**Kick-off: micro linear servo, right-hand version**

We supply servos to a large maker of ready-to-fly indoor model aircraft, who renews the order every year. Their next airframes need a very small linear servo: a motor-driven push-pull actuator with position control, which moves a rudder or elevator through a wire rod. We plan for 200,000 a year. Our line can test each servo, but it cannot measure and adjust single ones.

**Output**
- Stroke 7 mm.
- At 5 V: 58 mm/s against 0.8 N, and 2 N at stall.
- It must still run against 0.8 N at 3.7 V.
- The control surface stays where it is when power is lost.
- Free play at the rod no more than 0.5 mm.
- A jammed control surface must not burn out the servo.

**Room and mass**
- 1.5 g without lead and plug.
- No more than 23 mm long, 17 mm wide and 14 mm high above the airframe's floor, lead not counted.

**What it fits**
- Four airframe bosses, 1.8 mm high, on a 15.4 × 12.4 mm pattern, for M1 screws. The stroke runs along the 15.4 mm side.
- Rods of 0.6 mm steel wire. They run level, between 9 and 12 mm above the floor, with at least two heights to choose from, and may leave over either end. Seen from the lead's end, the rod lies left of the middle.
- Receiver: 3.7 to 5 V, servo pulses of 900 to 2,100 µs at 3 V. Its header has three ways at 1.25 mm pitch, PicoBlade pattern, good for 1 A each.
- Lead at least 90 mm long.

**Surroundings**
- Indoor flying, 10 to 50 °C, damp air included.
- The aircraft is handled by its lead now and then. A light pull must not break a connection.

Processes and suppliers are open. Please come back with a layout, the load figures and a frank list of what misses.

## Design

**What the brief turns into**

The hard cases are 58 mm/s against 0.8 N at 5 V, and 2 N at stall with the rod in its highest position. The output must also hold without power, so either the drive locks itself or it needs a brake. At 1.5 g there is no mass for a brake.

**1. Turning a fast motor into a slow push**

A 4 × 12 mm coreless motor runs free at 63,000 rpm on 5 V and stalls at 0.34 A × 0.7 mN m/A = 0.24 mN m.

- *Rack and pinion.* With a 1 mm pitch radius, 58 mm/s is 554 rpm. The motor should work near 44,000 rpm, so the reduction is about 79:1, which means three gear stages. It would also drive back under load.
- *Lead screw.* An M1.4 × 0.3 screw needs 58 / 0.3 = 193 rev/s, or 11,600 rpm. One gear stage is enough.

I take the screw. Its lead angle is 4.5°, and greased steel on acetal at a friction of 0.1 has a friction angle of 6.6° on the thread's flanks, so it locks itself.

**2. Motor beside the screw**

In line, the 11.7 mm motor case and the 14.7 mm guide already make 26.4 mm, against 23 allowed. Side by side, with axes 4.3 mm apart, the servo is 20.9 mm long from the motor shaft's tip to the rear ears. Seen from the lead, the guide lies left and the motor right, as the rod's line asks.

Both axes lie 2.5 mm above the board. The gear's radius is 3.52 mm, so the gear has to hang beyond the board's front edge.

**3. The board is the chassis**

A separate moulded floor 0.8 mm thick would add 18.2 × 15.2 × 0.8 mm × 1.41 mg/mm³ = 0.31 g. The 0.5 mm FR4 board therefore carries everything and has its own four ears with 1.2 mm holes. At 0.8 mm it would weigh about 200 mm² × 0.3 mm × 1.85 mg/mm³ = 0.11 g more. The chips go underneath, in the 1.8 mm that the bosses leave; they aren't drawn yet.

**4. One gear stage on centres that nobody adjusts**

Teeth of module 0.2, 9 and 34 of them, give 3.78:1 and the 4.3 mm centres. Direct drive would fail: 2 N needs 0.54 mN m at the screw (section 5), and the motor gives 0.24. The pinion's teeth are shifted out by 0.4 module and the gear's in, which gives a contact ratio of 1.37.

One acetal frame holds both axes. The motor presses into a 3.96 mm seat until it stops on the nose, and the mould sets the centres. Warm acetal can let go of the can, so a spot of adhesive also bonds the can's free end to the board.

**5. Force at the horn**

- With 1 N in the top hole, 6.3 mm above the screw, the slider's pads react over 4.6 mm with 1.37 N at each end. Their friction is 2 × 0.1 × 1.37 = 0.27 N, so the screw pushes 1.27 N.
- Each newton at the screw takes 0.6 mm × tan 11.1° = 0.118 mN m in the thread and 0.1 × 0.95 mm = 0.095 under the head. In all, that is 0.27 mN m per newton at the horn.
- The stalled motor gives 0.24 × 3.78 × about 0.82 for losses = 0.74 mN m. Stall thrust is 0.74 / 0.27 = 2.7 N.
- Free speed is 63,000 / 60 / 3.78 × 0.3 = 83 mm/s. Against 0.8 N it is 83 × (1 − 0.8 × 0.27 / 0.74) = 59 mm/s.

**6. Keeping the horn upright**

If the thread guided the slider, the horn's tilt would jam it. Four pads run between the rails' tops and a steel cover with 0.08 mm of play in all, and the looser thread only pushes. Corner posts stop the pads 0.45 mm beyond each end of the stroke.

Free play in the top hole is 2 × 0.08 / 4.6 × 6.3 = 0.22 mm from tilt, 0.10 from the screw's end float, 0.03 from the thread and 0.10 from the 0.6 mm rod in its 0.7 mm hole, or 0.45 mm.

The cover is 0.2 mm steel. An acetal lid of equal stiffness would need about 0.2 × (200 / 2.8)^⅓ = 0.83 mm, which raises the horn and its lever, and it could not be soldered to the board. The steel is about a third heavier.

The horn has three 0.7 mm holes, 8.9, 10.0 and 11.1 mm above the airframe's floor; the upper two lie between the 9 and 12 mm asked for. The lowest hole's edge is 0.23 mm above the gear's tip, so a level rod clears it. At 2 N in the top hole the horn's root sees 2 × 4.95 / (0.9 × 2.62² / 6) = 9.6 MPa, about 10 with its edges rounded. Even tripled by the sharp corner at the root, that is half of acetal's yield stress of about 60 MPa.

**7. Bearings and end float**

The screw runs in plain greased holes with 0.1 mm of play. Its head takes thrust one way, and a steel washer behind the gear's hub takes it the other way. End float is 0.10 mm, set by a shim during pressing, so no servo is measured. Over its 15.2 mm, the frame outgrows the screw by about 0.06 mm in damp air at 50 °C, and the screw stays free.

**8. Knowing where the slider is**

A carbon strip and a silver strip are printed on the board under the guide. A bronze wiper under the slider bridges them with two fingers on each strip. The strips read 0.2 mm past both hard stops, so only an open wiper reads out of range. No cable moves.

**Making 200,000 a year**

- Frame: moulded acetal, parted at the axes' height. One side core forms both screw bearings in line, so the bores step down from the rear. A second core forms the motor's seat.
- Slider and gear: moulded acetal; the slider is then drilled and tapped. Pinion: moulded nylon.
- Cover: DC01 steel from a progressive die, nickel plated so that its tabs take solder.
- Lead screw: 304 stainless, cold headed and thread rolled, with its tip turned and knurled.
- Wiper: phosphor bronze strip 0.06 mm thick, stamped and gold plated.
- Board: routed FR4 with printed strips.
- Bought: motor with knurled shaft, thrust washer, and plug crimped on its lead.

**Putting it together**

1. Press the pinion on the motor. Press the motor into the frame from the rear; the 2.34 mm pinion passes the nose's 2.38 mm hole.
2. Stake the wiper under the slider, grease the slider's pads and lay it on the rails.
3. Grease the screw, feed it through the rear wall and turn it through the slider.
4. Put a 0.1 mm shim under the head, add the washer, press the gear up to the frame and draw the shim out.
5. Put the finished board over the frame's five pegs and stake them. Two pegs fit closely and lay the guide over the strips.
6. Hold the cover down on the end walls and solder its three tabs underneath.
7. Solder the two motor wires on top. Pass the lead down through its slot and solder it underneath.
8. Fill the slot with adhesive, which takes a pull on the lead, and bond the motor. Cure, then test.

A worn servo is replaced whole: four screws, the plug and the rod.

**Verdict on each target**

| Target | Result |
|---|---|
| Stroke 7 mm | Met; 7.9 mm between hard stops |
| 58 mm/s against 0.8 N at 5 V | 59 calculated, almost no margin, and 83 × (1 − 0.8 × 0.42 / 0.74) = 45 if friction is 0.15. A stronger motor, or a grease that keeps friction at 0.1, has to be settled before release; to be tested |
| 2 N at stall, 5 V | 2.7 N calculated, but an estimated 1.8 N if friction is 0.15, which the same choice of motor or grease must rule out; to be tested |
| 0.8 N at 3.7 V | Needs 0.22 of about 0.53 mN m; to be tested |
| Holds without power | Met by calculation, 4.5° against 6.6° |
| Free play 0.5 mm | 0.45 mm at nominal sizes, but 0.02 mm more play at the pads already makes it 0.50. Their tolerance has to be worked out; moulding scatter to be tested |
| Jam | The firmware cuts the drive for 3 s once the horn has stood for 0.25 s under power; to be tested |
| 1.5 g | Missed, narrowly. Motor 0.60, frame 0.20, screw 0.18, board 0.18, cover 0.17, slider and gear 0.10 and small parts 0.04 make 1.47 g. Copper over half of each side of the board adds about 200 mm² × 0.018 mm × 8.9 mg/mm³ = 0.03 g, and chips and motor wires come on top. Where that last part can be saved has to be worked out, and the model doesn't have it. The servo's mass, and whether the board, with a quarter of the stiffness of a 0.8 mm one, stays flat enough for the wiper at 2 N, are to be tested |
| 23 × 17 × 14 mm | Met; 20.9 × 15.2 × 12.1 mm |
| Bosses, rods, header | Met; holes on 15.4 × 12.4 mm, rods at 10.0 and 11.1 mm, plug at 1.25 mm pitch, and an estimated 0.65 A at a reversal, against 1 A |
| 3.7 to 5 V, 3 V pulses | A comparator switching at 1.5 V reads the pulse; circuit and firmware to be tested |
| Lead 90 mm | Met; a little over 100 mm |
| 10 to 50 °C, damp | To be tested |
| Pull on the lead | To be tested |

**Weak spots still open**

- The slot and gears are open to dust; the buyer has yet to say whether the airframe covers them.
- Speed and thrust depend on the grease.
- With 0.8 N in the top hole, the head's thrust face carries 0.8 × 1.27 / 1.66 mm² = 0.6 MPa at about 1.15 m/s. The product, 0.7 MPa m/s, is several times the 0.1 or so that dry acetal bears in steady running. That suits short moves only, even greased. A bearing washer under the head must be designed, and its wear needs a life test.

design.py (build123d, millimetres) builds the pieces and their assembly, and ends with product, the parts list, where each made piece names the folder of its shop programs. Its other words: bodies: what moves as one, the first standing still; joins: how the copies of a body hold; joints: a tree, each at 0 in the pose drawn; flexible: thin and springy; couples: gears, screws, belts and cables; cables: drawn only; order: each copy with the way it comes from, and how far; show: about six seconds of the product at work; stands: false if it is held, hung or bolted down; mounted: what a wall, door or bench holds; set: formed after fitting; in_place: wound, tied or threaded where it sits; yearly: how many are made in a year; spec: the ratings, loads, sizes and flows of such a product; drives: what moves each axis; tools: tool points with their payload; tolerances: datums, sizes and fits that matter, by piece.

FILE: design.py
"""1.5 g open-frame linear servo, right-hand version.

x runs along the lead screw from the gears to the lead, y from the guide to the motor.
Heights of frame, cover and axes count from the top of the board.
"""
import math

from build123d import *


# Board
BOARD_T = 0.5
BOARD_LIFT = 1.8
DECK = BOARD_LIFT + BOARD_T
BOARD_L, BOARD_W = 16.8, 11.3
MOUNT_X, MOUNT_Y, MOUNT_D = 7.7, 6.2, 1.2
EAR = 1.4  # from a mounting hole to the edges of its ear
EAR_TIP, EAR_CUT, EAR_NECK = 1.15, 0.7, 0.6
ROUTER_R = 0.6
LEAD_SLOT_X, LEAD_SLOT_Y, LEAD_SLOT_L, LEAD_SLOT_W = 7.4, 3.1, 3.0, 1.0
LEAD_PAD_X, LEAD_PAD_PITCH = 3.2, 1.2  # on the underside
MOTOR_PAD_X, MOTOR_PAD_Y, MOTOR_PAD_L, MOTOR_PAD_W = 5.0, (1.0, 3.7), 1.8, 1.1
TRACK_FROM, TRACK_TO, TRACK_W, TRACK_Y = -2.8, 5.5, 1.0, 0.65  # carbon and collector strips, each side of the screw; they read on past both stops
TRACK_LAP = 0.4  # the ink runs on this far at each end, over its pads
TRACK_T = 0.025

# Axes
STROKE = 7
AXIS_Z = 2.5
AXIS = DECK + AXIS_Z
GUIDE_X, GUIDE_Y = -0.75, -2.4
MODULE, PRESSURE_ANGLE = 0.2, 20
PINION_TEETH, GEAR_TEETH = 9, 34
SHIFT, BACKLASH = 0.4, 0.05  # the pinion is shifted out, the gear in; the backlash comes off the gear's teeth
MOTOR_Y = GUIDE_Y + MODULE * (PINION_TEETH + GEAR_TEETH) / 2

# Frame: acetal, whose length over the thrust faces grows only 0.06 in damp air at 50 C
WALL = 0.8  # of end walls, rails and nose: the least that fills in acetal
DRAFT, LEAD_IN, BLEND_R = 0.5, 0.1, 0.2
GUIDE_L, GUIDE_W, GUIDE_H = 14.7, 4.5, 4.3
POST_L = 1.0
FRONT_X, REAR_X = GUIDE_X - GUIDE_L / 2, GUIDE_X + GUIDE_L / 2
THRUST_D, THRUST_REAR, THRUST_FRONT = 2.3, 0.4, 0.1
FRONT_BORE, REAR_BORE, RUN_FIT = 1.15, 1.55, 0.1  # one core pin forms both bearings in line; the greased journals have more play than the moulding scatters
CRADLE_D = 5.4
NOSE_L, NOSE_R, WINDOW_L, HOOP_L = 1.7, 0.7, 1.9, 1.1
CRADLE_L = NOSE_L + 2 * (WINDOW_L + HOOP_L)
RIB_W, SILL_Z = 1.3, 3.5
SIDE_Y, SIDE_FROM, SIDE_TO = 4.9, -6.8, -1.3
BELLY_W = 2.4  # opening under the motor
FOOT_L, FOOT_H = 1.3, 0.35
ARCH_L, NUB_L = 3.6, 0.5  # the outer rail stands on the board at both ends and on a nub between them
TOE_D, TOE_X, TOE_Y, TOE_H = 1.2, 7.2, 1.55, 0.7  # the rear feet stand out behind the end wall
TOES = [(GUIDE_X + TOE_X, GUIDE_Y + way * TOE_Y) for way in (-1, 1)]
CRADLE_FEET = [(x, SIDE_Y - FOOT_L / 2) for x in (SIDE_FROM + FOOT_L / 2, SIDE_TO - FOOT_L / 2)]

# Frame pegs, heat staked under the board; the two at the ends of the outer rail fit closely and lay the guide over the strips
STAKE_D, STAKE_HEAD_D, STAKE_HEAD_H = 0.9, 1.6, 0.45
DATUM_HOLE_D, FREE_HOLE_D = 0.95, 1.05
FRONT_STAKE = (GUIDE_X - 6.75, GUIDE_Y - 1.75)
STAKES = {FRONT_STAKE: DATUM_HOLE_D, TOES[0]: DATUM_HOLE_D, **{place: FREE_HOLE_D for place in (TOES[1], *CRADLE_FEET)}}

# Cover
COVER_T, COVER_R, COVER_GAP = 0.2, 0.4, 0.1
SKIRT_GAP = 0.05  # to the rails
COVER_L, TONGUE_W = 14.5, 3.1
SKIRT_L, SHORT_SKIRT_L, SKIRT_Z = GUIDE_L - 2 * (POST_L + COVER_GAP), 5.7, 0.15
LEDGE_Y, RELIEF_W = 1.95, 0.3  # the flat edge beside the cradle
SLOT_L, SLOT_W = 13.4, 1.3
NOTCH_L, NOTCH_H = 6.1, 1.25
CORNER_R = 0.1
TAB_W = 1.0  # a tab at each end of the notch goes down through the board
TAB_X = (NOTCH_L + TAB_W) / 2
TAB_TIP_Z, TAB_CUT = -BOARD_T - 0.4, 0.25  # the tabs, and a third on the motor's side, are soldered underneath
TAB_SLOT_L, TAB_SLOT_W, TAB_RING = 1.6, 0.6, 0.2  # plated slots
LAND_GAP = 0.15  # the outer rail's foot is recessed round the slots' lands, so that the solder doesn't melt it
TABS = [(GUIDE_X + end * TAB_X, GUIDE_Y + side * (GUIDE_W - COVER_T) / 2) for end, side in ((-1, -1), (1, -1), (1, 1))]
CHANNEL_W = GUIDE_W - 2 * (COVER_T + SKIRT_GAP + WALL)

# Motor: 4 x 12 coreless
MOTOR_D, CAN_L, CAN_T, CAP_L, CAP_SEAT = 4, 11.4, 0.15, 0.3, 1.0
CRIMP_W, CRIMP_L = 0.6, 0.4
DIMPLE_D, DIMPLE_DEPTH, DIMPLE_AT, DIMPLE_ANGLE = 0.3, 0.1, 1.9, -20
COLLAR_D = 2.4  # pilots the motor in the nose; the pinion passes through the same hole
SHAFT_D, SHAFT_OUT, SHAFT_IN, BUSH_FIT = 0.6, 4.5, 9, 0.01
RIDGES, RIDGE_D, RIDGE_FROM, RIDGE_L = 8, 0.68, 1.5, 1.4  # straight knurl under the pinion
MOTOR_X = FRONT_X + WALL
CAN_GRIP, COLLAR_GRIP = 0.04, 0.02  # pressed into hoops and nose up to its front face, so that the mould sets the gears' centres
CRADLE_BAND = [-0.03, CAN_GRIP]  # at its widest the seat still centres the can
SPOT_D, SPOT_H, SPOT_X, SPOT_Y = 2.4, 1.0, 2.4, 0.8  # adhesive under the can's free end, toward its open side
TERMINAL_Y, TERMINAL_Z = 1.2, 0.5

# Gears: contact ratio 1.37; they run free with a ratio over 1 from 0.05 under to 0.08 over their centres
# The bearings let the gear float 0.07 each way; the teeth's force seats it 0.03 over the centres, 0.05 in the widest moulded bores
GEAR_D, GEAR_ROOT_D, GEAR_W = 7.04, 6.08, 0.8
HUB_D, HUB_BACK, HUB_FRONT = 2, 0.75, 0.9
PINION_D, PINION_ROOT_D = 2.34, 1.44
PINION_W, PINION_X = 2.1, -8.4  # the press tool stops on the shaft's tip; the pinion overlaps the gear by 0.6 each side
ROOT_R = 0.3 * MODULE
GEAR_GRIP = 0.01  # both wheels are pressed over knurls, whose crests are 0.1 larger than the bores
BORE_BAND = [-0.02, 0.04]  # of both wheels: the knurls still bite at its widest
END_FLOAT = 0.1  # set on each servo by a shim under the screw's head while the gear is pressed on
WASHER_BORE, WASHER_T = 0.9, 0.1  # between hub and frame, so that both thrust faces are steel on acetal
WASHER_X = FRONT_X - THRUST_FRONT - END_FLOAT / 2
SHOULDER_GAP = 0.15  # the screw's shoulder stays clear of the washer, however long the frame comes out
SHOULDER_X = WASHER_X + SHOULDER_GAP
GEAR_X = WASHER_X - WASHER_T - HUB_BACK

# Lead screw: ISO 261 M1.4 x 0.3, right-hand
THREAD_D, PITCH = 1.4, 0.3
HEAD_D, HEAD_H, HEAD_R = 2.2, 1.0, 0.2
CROSS_L, CROSS_W, CROSS_DEPTH = 1.4, 0.35, 0.6
SCREW_X, SCREW_L = REAR_X + THRUST_REAR + END_FLOAT / 2, 18
NECK_D, NECK_L = REAR_BORE - RUN_FIT, 1.1  # rear journal
BLANK_D, RUN_OUT, STEP_L = 1.2, 0.25, 0.2  # the wire, on which the thread is rolled
TIP_D, TIP_L = FRONT_BORE - RUN_FIT, 3.9  # front journal
THREAD_FROM, THREAD_TO = TIP_L + STEP_L - SCREW_L, -NECK_L - STEP_L - RUN_OUT
SEAT_D, SEAT_L = 0.8, SCREW_L - (SCREW_X - SHOULDER_X)  # the gear's seat; knurled up to 0.88, it still passes nut, frame and washer
SHOULDER_R = 0.1
KNURL_FROM, KNURL_TO = 0.4 - SCREW_L, 2.0 - SCREW_L  # crossed, so that it holds the thrust too
GEAR_BORE, PINION_BORE = SEAT_D - GEAR_GRIP, SHAFT_D - GEAR_GRIP

# Slider: four pads run between the rails' tops and the cover and take the horn's tilt and the screw's drag
GUIDE_PLAY, SIDE_PLAY = 0.08, 0.08
MOUTH_D = THREAD_D + 2 * LEAD_IN  # leads the screw in, and clears the thread's run-out at the rear stop
TAP_OVERSIZE = 0.05  # on the pitch diameter: the thread is looser than the guide, and only pushes
SLIDER_L, SLIDER_W, SLIDER_TOP, SLIDER_UNDER = 4.8, CHANNEL_W - SIDE_PLAY, 1.35, 1.35
PAD_L, PAD_SPAN, PAD_H = 1.0, 3.3, GUIDE_H - COVER_T - AXIS_Z - GUIDE_PLAY
HORN_L, HORN_TIP_D, HORN_T, HORN_H, HORN_R = 2.7, 2.0, 0.9, 7.3, 0.15
ROD_D, ROD_PITCH, ROD_Z = 0.7, 1.1, 4.1
PEG_X, PEG_L, PEG_W, PEG_RIM, PEG_HEAD_H = -1.55, 0.45, 1.1, 0.2, 0.15  # a flat peg holds the wiper behind its knees
FENCE_L, FENCE_H = 0.3, 0.2  # the wiper's edge lies square against it
SLIDER_X = GUIDE_X + STROKE / 2

# Wiper: two fingers on each strip, which press on it with 48 mN together
WIPER_T, WIPER_R, WIPER_PLAY = 0.06, 0.2, 0.04
WIPER_PRELOAD = 9  # degrees: each finger is bent 0.48 further than it sits, of which the guide's play takes 0.04
WIPER_FROM, WIPER_ROOT, WIPER_BEND = FENCE_L - SLIDER_L / 2, -1.0, -0.9
FINGER_W, FINGER_SLIT, FINGER_SLOPE, FINGER_TURN, FINGER_TIP = 0.3, 0.1, 20, 60, 0.25
FINGER_YS = sorted(side * TRACK_Y + way * (FINGER_W + FINGER_SLIT) / 2 for side in (-1, 1) for way in (-1, 1))
WIPER_W = 2 * FINGER_YS[-1] + FINGER_W
WIPER_DROP = AXIS_Z - SLIDER_UNDER - TRACK_T
FINGER_L = (WIPER_DROP - WIPER_T - (2 * WIPER_R + WIPER_T) * (1 - math.cos(math.radians(FINGER_SLOPE)))) / math.sin(math.radians(FINGER_SLOPE))

# Plug: three ways at 1.25 mm, PicoBlade pattern
PLUG_PITCH, PLUG_L, PLUG_W, PLUG_H = 1.25, 4.4, 4.5, 1.8
FLANGE_L, FLANGE_W, FLANGE_H, KEY_W, KEY_H = 0.6, 6.8, 2.4, 0.3, 0.7
RAMP_L = 2.0  # its back slopes from the flange down to the nose
CAVITY_W, CAVITY_H, CAVITY_L, PIN_HOLE = 0.9, 1.2, 3.9, 0.5
LANCE_FROM, LANCE_TO, LANCE_SLIT, LANCE_WINDOW = 0.9, 2.6, 0.15, 1.1
CONTACT_L, CONTACT_T, BARREL_L = 3.3, 0.1, 1.5
PLUG_PLACE = Location((23.9, 4.7, PLUG_H / 2), (0, 0, -68))

# Wires
WIRE_D, RIBBON_PITCH, MOTOR_WIRE_D = 0.6, 0.62, 0.45
WIRE_STRAIGHT = 1  # before a wire enters the plug
SOLDER_D, SOLDER_H = 1.0, 0.4
LANES = (-1, 0, 1)  # signal, ground and supply
# The middle wire of the lead, from the slot through its coil toward the plug
LEAD_COIL = [(8.1, 3.6, 4.8), (9.8, 4.5, 6.2), (11.6, 6.0, 7.6), (11.9, 9.3, 9.5), (12.2, 13.2, 5.1), (13.4, 9.3, 0.6),
             (14.5, 6.0, 4.4), (14.7, 10.6, 8.2), (14.8, 14.6, 4.5), (15.9, 10.6, 0.6), (17.0, 6.6, 4.0), (17.6, 10.8, 7.9),
             (18.6, 14.8, 4.4), (20.2, 10.9, 0.6), (21.6, 6.6, 4.1), (21.6, 11.1, 8.1), (21.0, 15.6, 4.9), (22.6, 13.6, 1.5), (23.3, 9.6, 1.7)]

UP = (Align.CENTER, Align.CENTER, Align.MIN)
DOWN = (Align.CENTER, Align.CENTER, Align.MAX)


def across(x):
    """The plane square to the screw at x; its own x and y are the product's y and z."""
    return Plane.YZ.offset(x)


def make_board():
    x, y = MOUNT_X, MOUNT_Y
    with BuildPart() as board:
        with BuildSketch() as outline:
            Polygon((0, 0), (BOARD_L / 2, 0), (BOARD_L / 2, y - EAR_NECK - (x + EAR - BOARD_L / 2)), (x + EAR, y - EAR_NECK), (x + EAR, y + EAR - EAR_CUT), (x + EAR_TIP, y + EAR),
                    (x - EAR_TIP, y + EAR), (x - EAR, y + EAR - EAR_CUT), (x - EAR, y), (x - EAR - EAR_CUT, BOARD_W / 2), (0, BOARD_W / 2), align=None)
            fillet([v for v in outline.vertices() if v.X > 0 and 0 < v.Y < y + EAR - CORNER_R], ROUTER_R)
            mirror(about=Plane.YZ)
            mirror(about=Plane.XZ)
            with GridLocations(2 * x, 2 * y, 2, 2):
                Circle(MOUNT_D / 2, mode=Mode.SUBTRACT)
            with Locations((LEAD_SLOT_X, LEAD_SLOT_Y)):
                SlotOverall(LEAD_SLOT_L, LEAD_SLOT_W, rotation=90, mode=Mode.SUBTRACT)
            with Locations(TABS):
                SlotOverall(TAB_SLOT_L, TAB_SLOT_W, mode=Mode.SUBTRACT)
            for place, hole_d in STAKES.items():
                with Locations(place):
                    Circle(hole_d / 2, mode=Mode.SUBTRACT)
        extrude(amount=BOARD_T)
    return board.part


def make_strip():
    """A printed strip of the position sensor: one in carbon ink, one in silver."""
    with BuildPart() as strip:
        with Locations((-TRACK_LAP, 0)):
            Box(TRACK_TO - TRACK_FROM + 2 * TRACK_LAP, TRACK_W, TRACK_T, align=(Align.MIN, Align.CENTER, Align.MIN))
    return strip.part


def make_guide():
    """End walls, posts and rails about the guide's middle, drafted both ways from the parting at the screw's height."""
    parting = Plane.XY.offset(AXIS_Z)
    upright = lambda face: abs(face.normal_at().Z) < 0.1
    with BuildPart(mode=Mode.PRIVATE) as end_wall:
        with BuildSketch(parting):
            with Locations(((GUIDE_L - POST_L) / 2, 0)):
                Rectangle(POST_L, GUIDE_W)
            RectangleRounded(GUIDE_L - 2 * WALL, CHANNEL_W, BLEND_R, mode=Mode.SUBTRACT)
        extrude(amount=GUIDE_H - AXIS_Z)
        draft(end_wall.faces().filter_by(upright), parting, DRAFT)
        shoulders = end_wall.edges().group_by(Axis.Z)[-1].filter_by(Axis.X).sort_by(Axis.Y)
        fillet([shoulders[0], shoulders[-1]], COVER_R + COVER_T)
        with Locations((GUIDE_L / 2, 0, GUIDE_H)):  # seat for the cover's tongue
            Box(3 * POST_L, TONGUE_W + 2 * COVER_GAP, 2 * COVER_T, mode=Mode.SUBTRACT)
    with BuildPart(mode=Mode.PRIVATE) as guide:
        with BuildSketch(parting):
            with GridLocations(GUIDE_L - POST_L, 0, 2, 1):
                Rectangle(POST_L, GUIDE_W)
            Rectangle(GUIDE_L, CHANNEL_W + 2 * WALL)
            RectangleRounded(GUIDE_L - 2 * WALL, CHANNEL_W, BLEND_R, mode=Mode.SUBTRACT)
        extrude(amount=-AXIS_Z)
        draft(guide.faces().filter_by(upright), parting, -DRAFT)
        with BuildSketch():  # only the posts and the outer rail stand on the board
            Rectangle(2 * GUIDE_L, CHANNEL_W + LEAD_IN)
            Rectangle(GUIDE_L - 2 * POST_L + LEAD_IN, GUIDE_W, align=(Align.CENTER, Align.MIN))
            with GridLocations((ARCH_L + NUB_L) / 2, 0, 2, 1):
                Rectangle((ARCH_L - NUB_L) / 2, GUIDE_W)
            with Locations([(x - GUIDE_X, y - GUIDE_Y) for x, y in TABS]):
                SlotOverall(TAB_SLOT_L + 2 * (TAB_RING + LAND_GAP), TAB_SLOT_W + 2 * (TAB_RING + LAND_GAP))
        extrude(amount=FOOT_H, mode=Mode.SUBTRACT)
        with PolarLocations(0, 2):
            add(end_wall.part)
    return guide.part


def make_cradle():
    """Nose, two hoops, top rib and side wall round the motor, before it is bored."""
    rail_y = GUIDE_Y + CHANNEL_W / 2 + WALL / 2
    with BuildPart(mode=Mode.PRIVATE) as cradle:
        with BuildSketch(across(FRONT_X)), Locations(Location((MOTOR_Y, AXIS_Z), -90)):
            Circle(CRADLE_D / 2)
        extrude(amount=CRADLE_L)
        fillet(cradle.edges().sort_by(Axis.X)[0], NOSE_R)
        split(bisect_by=Plane.XY.offset(FOOT_H))
        with Locations((FRONT_X, GUIDE_Y + PAD_SPAN / 2 + LEAD_IN, 0)):  # the slider's pads pass here
            Box(CRADLE_L, CRADLE_D, 2 * CRADLE_D, align=(Align.MIN, Align.MAX, Align.MIN), mode=Mode.SUBTRACT)
        with Locations((SIDE_TO, MOTOR_Y, AXIS_Z)):
            Box(2 * HOOP_L, 2 * CRADLE_D, CRADLE_D, align=(Align.MIN, Align.CENTER, Align.MAX), mode=Mode.SUBTRACT)
        lean = (AXIS_Z - FOOT_H) * math.tan(math.radians(DRAFT))
        sill_y = MOTOR_Y + math.sqrt((CRADLE_D / 2) ** 2 - (SILL_Z - AXIS_Z) ** 2)
        with BuildSketch(across(SIDE_FROM)):
            Polygon((rail_y, FOOT_H), (SIDE_Y, FOOT_H), (SIDE_Y + lean, AXIS_Z), (sill_y, SILL_Z), (MOTOR_Y, SILL_Z), (MOTOR_Y, AXIS_Z), (rail_y, AXIS_Z), align=None)
        extrude(amount=SIDE_TO - SIDE_FROM)
        with Locations((MOTOR_X, rail_y, FOOT_H)):  # web from the nose to the guide
            Box(NOSE_L, MOTOR_Y - rail_y, AXIS_Z - FOOT_H, align=Align.MIN)
        for k in range(2):
            x = FRONT_X + NOSE_L + k * (WINDOW_L + HOOP_L)
            for side, sill_z in ((-1, AXIS_Z), (1, SILL_Z)):
                with BuildSketch(Plane.XY.offset(sill_z)), Locations((x + WINDOW_L / 2, MOTOR_Y + side * (RIB_W + CRADLE_D) / 2)):
                    RectangleRounded(WINDOW_L, CRADLE_D, BLEND_R)
                extrude(amount=CRADLE_D, mode=Mode.SUBTRACT)
        with Locations((MOTOR_X, MOTOR_Y, AXIS_Z)):
            Box(CRADLE_L, BELLY_W, CRADLE_D, align=(Align.MIN, Align.CENTER, Align.MAX), mode=Mode.SUBTRACT)
    return cradle.part


def frame_bores(reach=0.0):
    """What the two side cores form from behind: both bearings of the screw, and the motor's seat; reach runs them on outward."""
    rear, inner, neck_r, tip_r = REAR_X + THRUST_REAR, FRONT_X + WALL, REAR_BORE / 2, FRONT_BORE / 2
    mouth, seat_r, collar_r = FRONT_X + CRADLE_L, (MOTOR_D - CAN_GRIP) / 2, (COLLAR_D - COLLAR_GRIP) / 2
    profiles = [(GUIDE_Y, [(FRONT_X - THRUST_FRONT, tip_r), (inner - LEAD_IN, tip_r), (inner + LEAD_IN, neck_r), (rear - LEAD_IN, neck_r),
                           (rear, neck_r + LEAD_IN / 2), (rear + LEAD_IN + reach, neck_r + LEAD_IN / 2)]),
                (MOTOR_Y, [(FRONT_X, collar_r), (MOTOR_X - LEAD_IN, collar_r), (MOTOR_X, collar_r + LEAD_IN), (MOTOR_X, seat_r), (mouth - 3 * LEAD_IN, seat_r),
                           (mouth, seat_r + LEAD_IN), (mouth + LEAD_IN + reach, seat_r + LEAD_IN)])]
    bores = []
    for y, profile in profiles:
        with BuildPart(mode=Mode.PRIVATE) as bore:
            with BuildSketch(Plane((0, y, AXIS_Z), x_dir=(1, 0, 0), z_dir=(0, 1, 0))):
                Polygon((profile[0][0], 0), *profile, (profile[-1][0], 0), align=None)
            revolve(axis=Axis((0, y, AXIS_Z), (1, 0, 0)))
        bores.append(bore.part)
    return bores


def make_frame(bored=True, staked=True):
    """Its pegs come straight out of the mould, and are staked once they are through the board."""
    guide, cradle, bores = make_guide(), make_cradle(), frame_bores()
    with BuildPart() as frame:
        with Locations((GUIDE_X, GUIDE_Y)):
            add(guide)
        add(cradle)
        for x, length in ((REAR_X, THRUST_REAR), (FRONT_X, -THRUST_FRONT)):  # thrust faces for the screw's head and the gear's washer
            with BuildSketch(across(x + length)), Locations(Location((GUIDE_Y, AXIS_Z), -90)):
                Circle(THRUST_D / 2)
            extrude(amount=-length - math.copysign(WALL / 2, length))
        with Locations(CRADLE_FEET):
            Box(FOOT_L, FOOT_L, FOOT_H, align=UP)
        with Locations(TOES):
            Cylinder(TOE_D / 2, TOE_H, align=UP)
        with Locations(*STAKES):
            if staked:
                Cylinder(STAKE_D / 2, BOARD_T, align=DOWN)
                with Locations((0, 0, -BOARD_T)):
                    Cylinder(STAKE_HEAD_D / 2, STAKE_HEAD_H, align=DOWN)
            else:
                Cylinder(STAKE_D / 2, BOARD_T + STAKE_HEAD_H * (STAKE_HEAD_D / STAKE_D) ** 2, align=DOWN)
        if not staked:
            chamfer(frame.edges().group_by(Axis.Z)[0], 2 * LEAD_IN)
        if bored:
            add(bores, mode=Mode.SUBTRACT)
    return frame.part


def make_cover():
    """Its tongues lie on the end walls, and its three straight tabs are soldered in the board."""
    skirt_from = SKIRT_L / 2 - SHORT_SKIRT_L
    with BuildPart() as cover:
        with BuildSketch(across(-SKIRT_L / 2)) as section:
            with Locations((0, GUIDE_H)):
                Rectangle(GUIDE_W, GUIDE_H - SKIRT_Z, align=(Align.CENTER, Align.MAX))
            fillet(section.vertices().group_by(Axis.Y)[-1], COVER_R + COVER_T)
            with BuildSketch(mode=Mode.SUBTRACT) as hollow:
                with Locations((0, GUIDE_H - COVER_T)):
                    Rectangle(GUIDE_W - 2 * COVER_T, GUIDE_H, align=(Align.CENTER, Align.MAX))
                fillet(hollow.vertices().group_by(Axis.Y)[-1], COVER_R)
        extrude(amount=SKIRT_L)
        with Locations((skirt_from, TONGUE_W / 2)):  # the skirt on the motor's side stops short of the cradle
            Box(SKIRT_L, GUIDE_W, 3 * GUIDE_H, align=(Align.MAX, Align.MIN, Align.CENTER), mode=Mode.SUBTRACT)
        with BuildSketch(Plane.XY.offset(GUIDE_H)):
            RectangleRounded(COVER_L, TONGUE_W, CORNER_R)
            with Locations((-SKIRT_L / 2, 0)):
                RectangleRounded(SKIRT_L - SHORT_SKIRT_L - RELIEF_W, LEDGE_Y, CORNER_R, align=Align.MIN)
        extrude(amount=-COVER_T)
        with BuildSketch(Plane.XY.offset(GUIDE_H)):
            RectangleRounded(SLOT_L, SLOT_W, CORNER_R)
        extrude(amount=-COVER_T, mode=Mode.SUBTRACT)
        with BuildSketch(Plane.XZ):
            RectangleRounded(NOTCH_L, 2 * NOTCH_H, CORNER_R)
        extrude(amount=GUIDE_W, mode=Mode.SUBTRACT)
        with Locations([(x - GUIDE_X, y - GUIDE_Y, SKIRT_Z) for x, y in TABS]):
            Box(TAB_W, COVER_T, SKIRT_Z - TAB_TIP_Z, align=DOWN)
        chamfer(cover.edges().group_by(Axis.Z)[0].filter_by(Axis.Y), TAB_CUT)
    return cover.part


def tooth_outline(teeth, shift, backlash, tip_d, root_d, first):
    """Involute teeth; first is the angle at which one of them stands."""
    pitch_r, angle = MODULE * teeth / 2, math.radians(PRESSURE_ANGLE)
    base_r = pitch_r * math.cos(angle)
    thickness = MODULE * (math.pi / 2 + 2 * shift * math.tan(angle)) - backlash

    def flank(r, side):
        roll = math.acos(min(base_r / r, 1))
        half = thickness / (2 * pitch_r) + math.tan(angle) - angle - math.tan(roll) + roll
        return r * math.cos(half), side * r * math.sin(half)

    radii = [base_r + (tip_d / 2 - base_r) * (k / 4) ** 2 for k in range(5)]
    with BuildSketch(mode=Mode.PRIVATE) as tooth:
        with BuildLine():
            for side in (1, -1):
                Line((0, 0), flank(base_r, side))
                Spline([flank(r, side) for r in radii])
            ThreePointArc(flank(tip_d / 2, 1), (tip_d / 2, 0), flank(tip_d / 2, -1))
        make_face()
    with BuildSketch(mode=Mode.PRIVATE) as outline:
        Circle(root_d / 2)
        with PolarLocations(0, teeth, start_angle=first):
            add(tooth.sketch)
        fillet([v for v in outline.vertices() if math.isclose(math.hypot(v.X, v.Y), root_d / 2, abs_tol=1e-4) and abs(v.Y) > 1e-6], ROOT_R)
    return outline.sketch


def make_gear():
    teeth = tooth_outline(GEAR_TEETH, -SHIFT, BACKLASH, GEAR_D, GEAR_ROOT_D, 90 + 180 / GEAR_TEETH)
    hub_r, bore_r, front = HUB_D / 2, GEAR_BORE / 2, GEAR_W + HUB_FRONT
    taper = math.tan(math.radians(2 * DRAFT))
    with BuildPart() as gear:
        extrude(teeth, amount=GEAR_W, dir=(0, 0, 1))
        with BuildSketch(Plane.XZ) as hub:
            Polygon((0, -HUB_BACK), (hub_r - HUB_BACK * taper, -HUB_BACK), (hub_r, 0), (hub_r, GEAR_W), (hub_r - HUB_FRONT * taper, front), (0, front), align=None)
            fillet(hub.vertices().group_by(Axis.Y)[-1].sort_by(Axis.X)[-1], BLEND_R)
        revolve(axis=Axis.Z)
        fillet([e for e in gear.edges().filter_by(GeomType.CIRCLE) if math.isclose(e.radius, hub_r, abs_tol=1e-4)], BLEND_R)
        with Locations(-Plane.XY.offset(-HUB_BACK)):
            CounterSinkHole(bore_r, bore_r + LEAD_IN, counter_sink_angle=90)
    return gear.part


def make_pinion():
    teeth = tooth_outline(PINION_TEETH, SHIFT, 0, PINION_D, PINION_ROOT_D, -90)
    with BuildPart() as pinion:
        extrude(teeth, amount=PINION_W, dir=(0, 0, 1))
        with Locations(-Plane.XY):
            CounterSinkHole(PINION_BORE / 2, (PINION_BORE + LEAD_IN) / 2, counter_sink_angle=90)
    return pinion.part


def make_thrust_washer():
    with BuildPart() as washer:
        Cylinder(HUB_D / 2, WASHER_T, align=UP)
        Hole(WASHER_BORE / 2)
    return washer.part


def tip_profile():
    """Radius and height of the turned end: the gear's seat, its shoulder, and the front journal."""
    shoulder = SEAT_L - SCREW_L
    return [(0, -SCREW_L), (SEAT_D / 2 - LEAD_IN, -SCREW_L), (SEAT_D / 2, LEAD_IN - SCREW_L), (SEAT_D / 2, shoulder), (TIP_D / 2, shoulder), (TIP_D / 2, TIP_L - SCREW_L)]


def neck_profile():
    """Radius and height from the thread's run-out to the underside of the head."""
    return [(BLANK_D / 2, THREAD_TO + LEAD_IN), (BLANK_D / 2, -NECK_L - STEP_L), (NECK_D / 2, -NECK_L), (NECK_D / 2, 0)]


def make_lead_screw():
    with BuildPart() as screw:
        with BuildSketch(Plane.XZ):
            Polygon(*tip_profile(), (THREAD_D / 2, THREAD_FROM), (THREAD_D / 2, THREAD_TO), *neck_profile(), (HEAD_D / 2, 0), (HEAD_D / 2, HEAD_H), (0, HEAD_H), align=None)
        revolve(axis=Axis.Z)
        fillet(screw.edges().sort_by(Axis.Z)[-1], HEAD_R)
        fillet(screw.edges().filter_by(GeomType.CIRCLE).filter_by(lambda e: math.isclose(e.radius, SEAT_D / 2)).sort_by(Axis.Z)[-1], SHOULDER_R)
        with BuildSketch(Plane.XY.offset(HEAD_H)):
            Rectangle(CROSS_L, CROSS_W)
            Rectangle(CROSS_W, CROSS_L)
        extrude(amount=-CROSS_DEPTH, mode=Mode.SUBTRACT)
    return screw.part


def make_slider(staked=True, bore_d=THREAD_D):
    rim_l, rim_w = PEG_L + 2 * PEG_RIM, PEG_W + 2 * PEG_RIM
    with BuildPart() as slider:
        with BuildSketch(Plane.XZ):
            crown = HORN_H - HORN_TIP_D / 2
            with BuildLine():
                Polyline((-HORN_TIP_D / 2, crown), (-HORN_L / 2, SLIDER_TOP / 2), (HORN_L / 2, SLIDER_TOP / 2), (HORN_TIP_D / 2, crown))
                TangentArc((HORN_TIP_D / 2, crown), (-HORN_TIP_D / 2, crown), tangent=(HORN_TIP_D / 2 - HORN_L / 2, crown - SLIDER_TOP / 2))
            make_face()
        extrude(amount=HORN_T / 2, both=True)
        fillet(slider.edges().filter_by(Plane.XZ).filter_by(lambda e: e.center().Z > SLIDER_TOP), HORN_R)
        with Locations((0, 0, -SLIDER_UNDER)):
            Box(SLIDER_L, SLIDER_W, SLIDER_UNDER + SLIDER_TOP, align=UP)
        with Locations(((FENCE_L - SLIDER_L) / 2, 0, -SLIDER_UNDER)):
            Box(FENCE_L, SLIDER_W, FENCE_H, align=DOWN)
        with BuildSketch(Plane.XZ), Locations((0, (GUIDE_PLAY + PAD_H) / 2)), GridLocations(SLIDER_L - PAD_L, 0, 2, 1):
            RectangleRounded(PAD_L, PAD_H, CORNER_R)
        extrude(amount=PAD_SPAN / 2, both=True)
        with BuildSketch(Plane.XZ), Locations([(0, ROD_Z + k * ROD_PITCH) for k in range(3)]):
            Circle(ROD_D / 2)
        extrude(amount=HORN_T, both=True, mode=Mode.SUBTRACT)
        with Locations(across(SLIDER_L / 2)):
            CounterSinkHole(bore_d / 2, MOUTH_D / 2, counter_sink_angle=90)
        with Locations((PEG_X, 0, -SLIDER_UNDER)):
            if staked:
                Box(PEG_L, PEG_W, WIPER_T, align=DOWN)
                with Locations((0, 0, -WIPER_T)):
                    Box(rim_l, rim_w, PEG_HEAD_H, align=DOWN)
            else:
                Box(PEG_L, PEG_W, WIPER_T + PEG_HEAD_H * rim_l * rim_w / (PEG_L * PEG_W), align=DOWN)
    return slider.part


def make_wiper():
    """Its top face lies at z = 0; four fingers slope down to the strips."""
    middle_r = WIPER_R + WIPER_T / 2
    with BuildPart() as wiper:
        with BuildSketch():
            with Locations((WIPER_FROM, 0)):
                Rectangle(WIPER_ROOT - WIPER_FROM, WIPER_W, align=(Align.MIN, Align.CENTER))
            with Locations((PEG_X, 0)):
                RectangleRounded(PEG_L + WIPER_PLAY, PEG_W + WIPER_PLAY, WIPER_PLAY, mode=Mode.SUBTRACT)
        extrude(amount=-WIPER_T)
        for y in FINGER_YS:
            with BuildLine(Plane.XZ.offset(-y)) as path:
                root = Line((WIPER_ROOT, -WIPER_T / 2), (WIPER_BEND, -WIPER_T / 2))
                knee = JernArc(root @ 1, (1, 0), middle_r, -FINGER_SLOPE)
                leg = PolarLine(knee @ 1, FINGER_L, -FINGER_SLOPE)
                toe = JernArc(leg @ 1, leg % 1, middle_r, FINGER_TURN)
                PolarLine(toe @ 1, FINGER_TIP, FINGER_TURN - FINGER_SLOPE)
            with BuildSketch(across(WIPER_ROOT)), Locations((y, -WIPER_T / 2)):
                Rectangle(FINGER_W, WIPER_T)
            sweep(path=path.wire())
    return wiper.part


def make_motor():
    """The case; its front face lies at z = 0 and the shaft points to +z."""
    with BuildPart() as can:
        Cylinder(MOTOR_D / 2, CAN_L, align=DOWN)
        fillet(can.edges().sort_by(Axis.Z)[-1], 2 * LEAD_IN)
        Cylinder(COLLAR_D / 2, WALL, align=UP)
        chamfer(can.edges().sort_by(Axis.Z)[-1], LEAD_IN)
        with Locations((0, 0, -CAN_L)):
            Cylinder(MOTOR_D / 2 - CAN_T, CAP_SEAT, align=UP, mode=Mode.SUBTRACT)
            Box(MOTOR_D + 1, CRIMP_W, CRIMP_L, align=UP, mode=Mode.SUBTRACT)
        with Locations((0, 0, -DIMPLE_AT)), PolarLocations(MOTOR_D / 2, 1, DIMPLE_ANGLE):
            Cylinder(DIMPLE_D / 2, 2 * DIMPLE_DEPTH, rotation=(0, 90, 0), mode=Mode.SUBTRACT)
        with Locations((0, 0, WALL)):
            Hole((SHAFT_D + BUSH_FIT) / 2, WALL + SHAFT_IN + LEAD_IN)
    return can.part


def make_motor_cap():
    with BuildPart() as cap:
        Cylinder(MOTOR_D / 2 - CAN_T, CAP_SEAT, align=UP)
        Cylinder(MOTOR_D / 2 - CAN_T / 3, CAP_L, align=DOWN)
        fillet(cap.edges().sort_by(Axis.Z)[0], LEAD_IN)
        with Locations([(TERMINAL_Z, way * TERMINAL_Y, -CAP_L) for way in (-1, 1)]):
            Cylinder(MOTOR_WIRE_D / 2 + LEAD_IN / 2, CAP_L, align=UP, mode=Mode.SUBTRACT)
    return cap.part


def make_motor_shaft():
    with BuildPart() as shaft:
        with Locations((0, 0, -SHAFT_IN)):
            Cylinder(SHAFT_D / 2, SHAFT_IN + SHAFT_OUT, align=UP)
        fillet(shaft.edges().sort_by(Axis.Z)[-1], LEAD_IN)
        with BuildSketch(Plane.XY.offset(RIDGE_FROM)), PolarLocations(RIDGE_D / 2 - LEAD_IN, RIDGES):
            RegularPolygon(LEAD_IN, 4)
        extrude(amount=RIDGE_L)
    return shaft.part


def make_solder_joint():
    with BuildPart() as joint:
        with BuildSketch(Plane.XZ):
            with BuildLine():
                Polyline((0, SOLDER_H), (0, 0), (SOLDER_D / 2, 0))
                TangentArc((0, SOLDER_H), (SOLDER_D / 2, 0), tangent=(1, 0))
            make_face()
        revolve(axis=Axis.Z)
    return joint.part


def make_lead_glue():
    """Adhesive that fills the slot round the lead, and keeps a pull off its solder joints"""
    with BuildPart() as glue:
        with BuildSketch():
            SlotOverall(LEAD_SLOT_L, LEAD_SLOT_W, rotation=90)
            SlotCenterToCenter(2 * RIBBON_PITCH, RIBBON_PITCH, rotation=90, mode=Mode.SUBTRACT)
        extrude(amount=BOARD_T)
    return glue.part


def make_motor_glue():
    """Adhesive that bonds the can to the board, and holds the motor when the warm cradle lets go"""
    with BuildPart() as glue:
        Cylinder(SPOT_D / 2, SPOT_H, align=UP)
        with Locations((0, -SPOT_Y, AXIS_Z)):
            Cylinder(MOTOR_D / 2, 2 * SPOT_D, rotation=(0, 90, 0), mode=Mode.SUBTRACT)
    return glue.part


def make_tab_solder():
    """Solder that fills a plated slot round a tab of the cover and stands in a fillet under the board"""
    with BuildPart() as solder:
        with BuildSketch():
            SlotOverall(TAB_SLOT_L + 2 * TAB_RING, TAB_SLOT_W + 2 * TAB_RING)
        extrude(amount=-SOLDER_H / 2, taper=45)
        with BuildSketch():
            SlotOverall(TAB_SLOT_L, TAB_SLOT_W)
        extrude(amount=BOARD_T)
        Box(TAB_W, COVER_T, 2 * BOARD_T, mode=Mode.SUBTRACT)
    return solder.part


def make_plug():
    """The wires enter at x = 0."""
    ahead = (Align.MIN, Align.CENTER, Align.CENTER)
    with BuildPart() as plug:
        Box(PLUG_L, PLUG_W, PLUG_H, align=ahead)
        chamfer(plug.faces().sort_by(Axis.X)[-1].edges(), 2 * LEAD_IN)
        with BuildSketch(across(0)), Locations((0, (FLANGE_H - PLUG_H) / 2)):
            RectangleRounded(FLANGE_W, FLANGE_H, FLANGE_L / 2)
        extrude(amount=FLANGE_L)
        with BuildSketch(Plane.XZ), Locations((FLANGE_L, PLUG_H / 2)):
            Polygon((0, 0), (RAMP_L, 0), (0, FLANGE_H - PLUG_H), align=None)
        extrude(amount=PLUG_W / 2, both=True)
        with Locations((0, 0, (KEY_H - PLUG_H) / 2)):  # keys that let it in one way up only
            Box(PLUG_L - 2 * LEAD_IN, PLUG_W + 2 * KEY_W, KEY_H, align=ahead)
        with GridLocations(0, PLUG_PITCH, 1, 3):
            Box(CAVITY_L, CAVITY_W, CAVITY_H, align=ahead, mode=Mode.SUBTRACT)
            Box(PLUG_L, PIN_HOLE, PIN_HOLE, align=ahead, mode=Mode.SUBTRACT)
        with BuildSketch(), GridLocations(0, PLUG_PITCH, 1, 3):  # a lance over each contact
            with Locations((LANCE_FROM, 0)):
                Rectangle(LANCE_TO + LANCE_WINDOW - LANCE_FROM, CAVITY_W, align=ahead[:2])
                Rectangle(LANCE_TO - LANCE_FROM, CAVITY_W - 2 * LANCE_SLIT, align=ahead[:2], mode=Mode.SUBTRACT)
        extrude(amount=FLANGE_H, mode=Mode.SUBTRACT)
    return plug.part


def make_contact():
    """A crimp barrel and a box socket, in the plug's coordinates."""
    with BuildPart() as contact:
        with BuildSketch(across(CAVITY_L - CONTACT_L)):
            Circle(CAVITY_W / 2)
            Circle(WIRE_D / 2, mode=Mode.SUBTRACT)
        extrude(amount=BARREL_L)
        with BuildSketch(across(CAVITY_L)):
            RectangleRounded(CAVITY_W, CAVITY_H, CONTACT_T)
        extrude(amount=BARREL_L - CONTACT_L)
        with BuildSketch(across(CAVITY_L)):
            Rectangle(CAVITY_W - 2 * CONTACT_T, CAVITY_H - 2 * CONTACT_T)
        extrude(amount=BARREL_L + CONTACT_T - CONTACT_L, mode=Mode.SUBTRACT)
    return contact.part


def lead_wire(lane):
    """Lane -1 is the signal, 0 ground and 1 the supply: from its pad under the board, up through the slot and round the coil to its contact."""
    pad_y, slot_y = LEAD_SLOT_Y - lane * LEAD_PAD_PITCH, LEAD_SLOT_Y - lane * RIBBON_PITCH
    inlet, contact = ((PLUG_PLACE * Location((x, lane * PLUG_PITCH, 0))).position for x in (-WIRE_STRAIGHT, CAVITY_L - CONTACT_L + BARREL_L))
    heading = (contact - inlet).normalized()
    middle = Spline((LEAD_SLOT_X, LEAD_SLOT_Y, DECK - LEAD_IN), *LEAD_COIL, PLUG_PLACE.position)
    through = [((LEAD_PAD_X, pad_y, BOARD_LIFT - WIRE_D / 2), (1, 0, -0.8)),
               (((LEAD_PAD_X + LEAD_SLOT_X) / 2, (pad_y + slot_y) / 2, WIRE_D / 2 + LEAD_IN), (1, (slot_y - pad_y) / 3, 0)),
               ((LEAD_SLOT_X, slot_y, DECK - LEAD_IN), (0.1, 0, 1))]
    count = 56
    for k in range(1, count - 1):
        along = middle % (k / count)
        twist = math.radians(90) * min(k / 5, 1)  # the ribbon lies along the slot, then along the coil's axis
        side = Vector(math.sin(twist), -math.cos(twist), 0)
        side = (side - along * side.dot(along)).normalized()
        through.append((middle @ (k / count) + side * (lane * RIBBON_PITCH), along))
    through += [(inlet, heading), (contact, heading)]
    return [["base", [round(v, 2) for v in point], [round(v, 2) for v in way]] for point, way in through]


def motor_wire(way, pad_y):
    """From the brush cap in a half turn down to its pad."""
    x, y, z = MOTOR_X + CAN_L, MOTOR_Y + way * TERMINAL_Y, AXIS + TERMINAL_Z
    low = DECK + MOTOR_WIRE_D / 2
    bend_r = (z - low) / 2
    return [["base", [x, y, z], [1, 0, 0]], ["base", [MOTOR_PAD_X, y, z], [1, 0, 0]],
            ["base", [MOTOR_PAD_X + bend_r, (y + pad_y) / 2, low + bend_r], [0, (pad_y - y) / 3, -1]], ["base", [MOTOR_PAD_X, pad_y, low], [-1, 0, 0]]]

FORWARD, BACKWARD = (0, -90, 0), (0, 90, 0)

if __name__ == "__main__":
    tab_solder, solder_joint, contact = make_tab_solder(), make_solder_joint(), make_contact()
    solder_places = [*(Location((MOTOR_PAD_X, y, DECK)) for y in MOTOR_PAD_Y),
                     *(Location((LEAD_PAD_X, LEAD_SLOT_Y - lane * LEAD_PAD_PITCH, BOARD_LIFT), (180, 0, 0)) for lane in LANES)]
    assembly = Compound(children=[
        Location((0, 0, BOARD_LIFT)) * make_board(),  # Board-1
        Location((TRACK_FROM, GUIDE_Y + TRACK_Y, DECK)) * make_strip(),  # Carbon strip-1
        Location((TRACK_FROM, GUIDE_Y - TRACK_Y, DECK)) * make_strip(),  # Collector strip-1
        Location((0, 0, DECK)) * make_frame(),  # Frame-1
        Location((GUIDE_X, GUIDE_Y, DECK)) * make_cover(),  # Cover-1
        *[Location((x, y, BOARD_LIFT)) * tab_solder for x, y in TABS],  # Tab solder
        Location((MOTOR_X, MOTOR_Y, AXIS), FORWARD) * make_motor(),  # Motor-1
        Location((MOTOR_X + CAN_L, MOTOR_Y, AXIS), FORWARD) * make_motor_cap(),  # Motor cap-1
        Location((MOTOR_X, MOTOR_Y, AXIS), FORWARD) * make_motor_shaft(),  # Motor shaft-1
        *[place * solder_joint for place in solder_places],  # Solder joint
        Location((LEAD_SLOT_X, LEAD_SLOT_Y, BOARD_LIFT)) * make_lead_glue(),  # Lead glue-1
        Location((SPOT_X, MOTOR_Y + SPOT_Y, DECK)) * make_motor_glue(),  # Motor glue-1
        Location((PINION_X, MOTOR_Y, AXIS), FORWARD) * make_pinion(),  # Pinion-1
        Location((GEAR_X, GUIDE_Y, AXIS), FORWARD) * make_gear(),  # Gear-1
        Location((WASHER_X, GUIDE_Y, AXIS), FORWARD) * make_thrust_washer(),  # Thrust washer-1
        Location((SCREW_X, GUIDE_Y, AXIS), BACKWARD) * make_lead_screw(),  # Lead screw-1
        Location((SLIDER_X, GUIDE_Y, AXIS)) * make_slider(),  # Slider-1
        Location((SLIDER_X, GUIDE_Y, AXIS - SLIDER_UNDER)) * make_wiper(),  # Wiper-1
        PLUG_PLACE * make_plug(),  # Plug-1
        *[PLUG_PLACE * Location((0, lane * PLUG_PITCH, 0)) * contact for lane in LANES],  # Plug contact
    ])

MOTOR = "coreless DC motor 4 x 12, 5 V 0.4 W, 14 ohm, 0.7 mN m/A, 63000 rpm, knurled shaft 0.6"
PLUG = "3-way plug of 1.25 mm pitch, PicoBlade pattern, with crimp sockets, 1 A"
ADHESIVE = "UV-curing epoxy resin adhesive"
STRIPS = ["Collector strip-1", "Carbon strip-1"]
TAB_JOINTS = [f"Tab solder-{k + 1}" for k in range(len(TABS))]
SOLDER_JOINTS = [f"Solder joint-{k + 1}" for k in range(len(MOTOR_PAD_Y) + len(LANES))]
MOTOR_JOINTS, LEAD_JOINTS = SOLDER_JOINTS[:len(MOTOR_PAD_Y)], SOLDER_JOINTS[len(MOTOR_PAD_Y):]
CONTACTS = [f"Plug contact-{k + 1}" for k in range(len(LANES))]
# Greased (friction 0.1), a newton at the horn takes 0.27 mN m at the screw, where the stalled motor gives 0.53 at 3.7 V and 0.74 at 5 V.
# At 3.7 V the horn runs 59 mm a second free and 35 against 0.8 N, and stalls at 2.0 N; at 5 V it runs 59 against 0.8 N, and stalls at 2.7 N (1.8 at a friction of 0.15).
RATED, STALL, SPEED = 0.8, 2.0, 58  # N, N and mm a second at the horn

product = {
    "name": "1.5 g linear servo, right-hand",
    "yearly": 200000,
    "pieces": {
        "Board": {"folder": "board", "material": "FR4", "finish": "#143f78 plastic"},
        "Frame": {"folder": "frame", "material": "acetal (POM)", "finish": "#dedbe2 plastic", "set": True},
        "Cover": {"folder": "cover", "material": "steel DC01", "finish": "nickel"},
        "Pinion": {"folder": "pinion", "material": "PA6", "finish": "#e8e8f2 plastic"},
        "Gear": {"folder": "gear", "material": "acetal (POM)", "finish": "#e8e8f2 plastic"},
        "Lead screw": {"folder": "lead_screw", "material": "stainless steel 304", "finish": "stainless steel",
                       "threads": [{"male": True, "d": THREAD_D, "pitch": PITCH, "from": [0, 0, THREAD_FROM], "to": [0, 0, THREAD_TO]}]},
        "Slider": {"folder": "slider", "material": "acetal (POM)", "finish": "#e8e8f2 plastic", "set": True,
                   "threads": [{"male": False, "d": THREAD_D, "pitch": PITCH, "from": [-SLIDER_L / 2, 0, 0], "to": [SLIDER_L / 2, 0, 0]}]},
        "Wiper": {"folder": "wiper", "material": "phosphor bronze", "finish": "gold", "flexible": True},
        "Carbon strip": {"bought": "polymer thick-film carbon ink, resistive track 5k", "material": "carbon", "finish": "black paint"},
        "Collector strip": {"bought": "polymer thick-film silver ink", "material": "silver", "finish": "silver"},
        "Motor": {"bought": MOTOR, "material": "steel", "finish": "chrome", "grams": 0.55},
        "Motor cap": {"bought": MOTOR, "material": "PA6", "finish": "black plastic", "grams": 0.02},
        "Motor shaft": {"bought": MOTOR, "material": "stainless steel", "finish": "stainless steel", "grams": 0.03},
        "Solder joint": {"bought": "solder SAC305", "material": "tin", "finish": "tin"},
        "Lead glue": {"bought": ADHESIVE, "material": "resin", "finish": "clear"},
        "Motor glue": {"bought": ADHESIVE, "material": "resin", "finish": "clear"},
        "Tab solder": {"bought": "solder SAC305, in a plated slot", "material": "tin", "finish": "tin"},
        "Thrust washer": {"bought": "shim washer 0.9 x 2 x 0.1, polished", "material": "stainless steel", "finish": "stainless steel"},
        "Plug": {"bought": PLUG, "material": "PA6", "finish": "#e8e8f2 plastic", "grams": 0.035},
        "Plug contact": {"bought": PLUG, "material": "phosphor bronze", "finish": "tin", "grams": 0.01},
    },
    "bodies": {"base": ["Board-1"], "rotor": ["Motor shaft-1", "Pinion-1"], "screw": ["Lead screw-1", "Thrust washer-1", "Gear-1"], "slider": ["Slider-1", "Wiper-1"]},
    "joins": [["Motor-1", "Frame-1", "press"], ["Pinion-1", "Motor shaft-1", "press"], ["Gear-1", "Lead screw-1", "press"],
              ["Slider-1", "Wiper-1", "stake"], ["Frame-1", "Board-1", "stake"], ["Lead glue-1", "Board-1", "glue"],
              ["Motor glue-1", "Board-1", "glue"], ["Motor glue-1", "Motor-1", "glue"],
              *[[joint, "Board-1", "solder"] for joint in SOLDER_JOINTS + TAB_JOINTS],
              *[[joint, "Cover-1", "solder"] for joint in TAB_JOINTS],
              *[[strip, "Board-1", "glue"] for strip in STRIPS]],
    "joints": [
        {"name": "stroke", "type": "slide", "on": "base", "moves": "slider", "at": [SLIDER_X, GUIDE_Y, AXIS], "axis": [1, 0, 0], "range": [-STROKE, 0]},  # the controller's; the posts stop the pads 0.45 beyond each end
        {"name": "screw", "type": "hinge", "on": "base", "moves": "screw", "at": [GUIDE_X, GUIDE_Y, AXIS], "axis": [1, 0, 0]},
        {"name": "rotor", "type": "hinge", "on": "base", "moves": "rotor", "at": [MOTOR_X, MOTOR_Y, AXIS], "axis": [1, 0, 0]},
    ],
    "couples": [
        {"follows": "screw", "drive": "stroke", "ratio": -360 / PITCH, "between": ["Lead screw-1", "Slider-1"]},
        {"follows": "rotor", "drive": "screw", "ratio": -GEAR_TEETH / PINION_TEETH, "between": ["Pinion-1", "Gear-1"]},
    ],
    "drives": [{"joint": "stroke", "by": ["Motor-1", "Motor shaft-1"], "rated": RATED, "peak": STALL, "speed": SPEED}],
    "tools": [{"on": "Slider-1", "at": [SLIDER_X, GUIDE_Y, AXIS + ROD_Z + ROD_PITCH], "payload_kg": 0.08}],
    # One rail: 3.7 to 5 V from the receiver, 0.34 A through the stalled motor and 0.65 A for a moment as it reverses; plug and 32 AWG wires bear 1 A.
    # Red is the supply (J1.3), black ground (J1.2), white the servo pulse (J1.1), which the controller U1 times through its comparator, at 1.5 V, so that 3 V pulses count on a 5 V rail.
    # Motor: the bridge Q1 to Q4 (0.78 A), switched by U1, through the pads of M1 and the red and blue wires; C4 (10 nF) across those pads takes the brushes' noise.
    # Position: carbon strip RV1 across the rail; the wiper takes its voltage to the collector strip, which U1 reads; R3 pulls an open wiper out of range.
    # U1's program, loaded through TP1, runs the motor until pulse and position agree. It cuts the drive on a reading out of range,
    # and for 3 s when the horn has stood for 0.25 s under power, by when the winding is 20 K warmer; the program is left out here
    # There is no brake or stop button: the screw locks itself, and the drive ends when the supply is cut.
    "cables": [
        *[{"d": WIRE_D, "finish": finish, "through": lead_wire(lane)} for lane, finish in zip(LANES, ("#e4e4f0 plastic", "black plastic", "#b01c2c plastic"))],
        *[{"d": MOTOR_WIRE_D, "finish": finish, "through": motor_wire(way, y)} for way, y, finish in zip((-1, 1), MOTOR_PAD_Y, ("#c0281e plastic", "#1c3f94 plastic"))],
    ],
    "order": [
        {"put": ["Frame-1"]},
        {"group": "motor", "steps": [{"put": ["Motor-1", "Motor cap-1", "Motor shaft-1"]}, {"put": ["Pinion-1"], "from": [-1, 0, 0], "travel": 5}]},
        {"put": ["@motor"], "from": [1, 0, 0], "travel": 20},  # pressed up to the nose
        {"group": "slider", "steps": [{"put": ["Wiper-1"]}, {"put": ["Slider-1"], "from": [0, 0, 1], "travel": 3}]},
        {"put": ["@slider"], "from": [0, 0, 1], "travel": 6},  # its pads come to lie on the rails
        {"put": ["Lead screw-1"], "from": [1, 0, 0], "travel": 20},  # greased and turned through the slider, not pushed
        {"put": ["Thrust washer-1"], "from": [-1, 0, 0], "travel": 5},
        {"put": ["Gear-1"], "from": [-1, 0, 0], "travel": 5},  # pressed up to the frame, with the screw's head on an anvil and the shim under it, which is then drawn out
        {"group": "board", "steps": [{"put": ["Board-1"]}, *[{"put": [strip], "from": [0, 0, 1], "travel": 2} for strip in STRIPS]]},
        {"put": ["@board"], "from": [0, 0, -1], "travel": 5},
        {"put": ["Cover-1"], "from": [0, 0, 1], "travel": 12},  # held down on the end walls while its tabs are soldered
        {"put": TAB_JOINTS, "from": [0, 0, -1], "travel": 4},
        {"put": MOTOR_JOINTS, "from": [0, 0, 1], "travel": 6},
        {"put": ["Plug-1", *CONTACTS], "from": [0, 0, 1], "travel": 5},  # bought crimped on the lead, whose bare ends go down through the slot
        *[{"put": [joint], "from": [0, 0, -1], "travel": 4} for joint in LEAD_JOINTS],
        {"put": ["Lead glue-1"], "in_place": "poured"},
        {"put": ["Motor glue-1"], "in_place": "poured"},
    ],
    "show": [{"move": {"stroke": -STROKE}, "seconds": 2}, {"move": {"stroke": -STROKE / 2}, "seconds": 1}, {"move": {"stroke": -STROKE}, "seconds": 1},
             {"move": {"stroke": 0}, "seconds": 2}],
    "tolerances": {  # the bores of both wheels keep their grip over the whole band; the motor's seat at its widest only centres the can
        "Frame": {"features": [{"at": [MOTOR_X + CRADLE_L / 2, MOTOR_Y, AXIS_Z], "d": MOTOR_D - CAN_GRIP, "size": CRADLE_BAND}]},
        "Gear": {"features": [{"at": [0, 0, GEAR_W / 2], "d": GEAR_BORE, "size": BORE_BAND}]},
        "Pinion": {"features": [{"at": [0, 0, PINION_W / 2], "d": PINION_BORE, "size": BORE_BAND}]},
    },
    "stands": False,
    "mounted": ["Board-1"],
    "spec": {"grams": 1.5 + 0.065,
             "size": [None, None, 12], "volts": 5, "watts": 1.8,
             "loads": [{"on": "Slider-1", "newtons": STALL, "way": [1, 0, 0], "at": [SLIDER_X, GUIDE_Y, AXIS + ROD_Z + ROD_PITCH]}]},
}
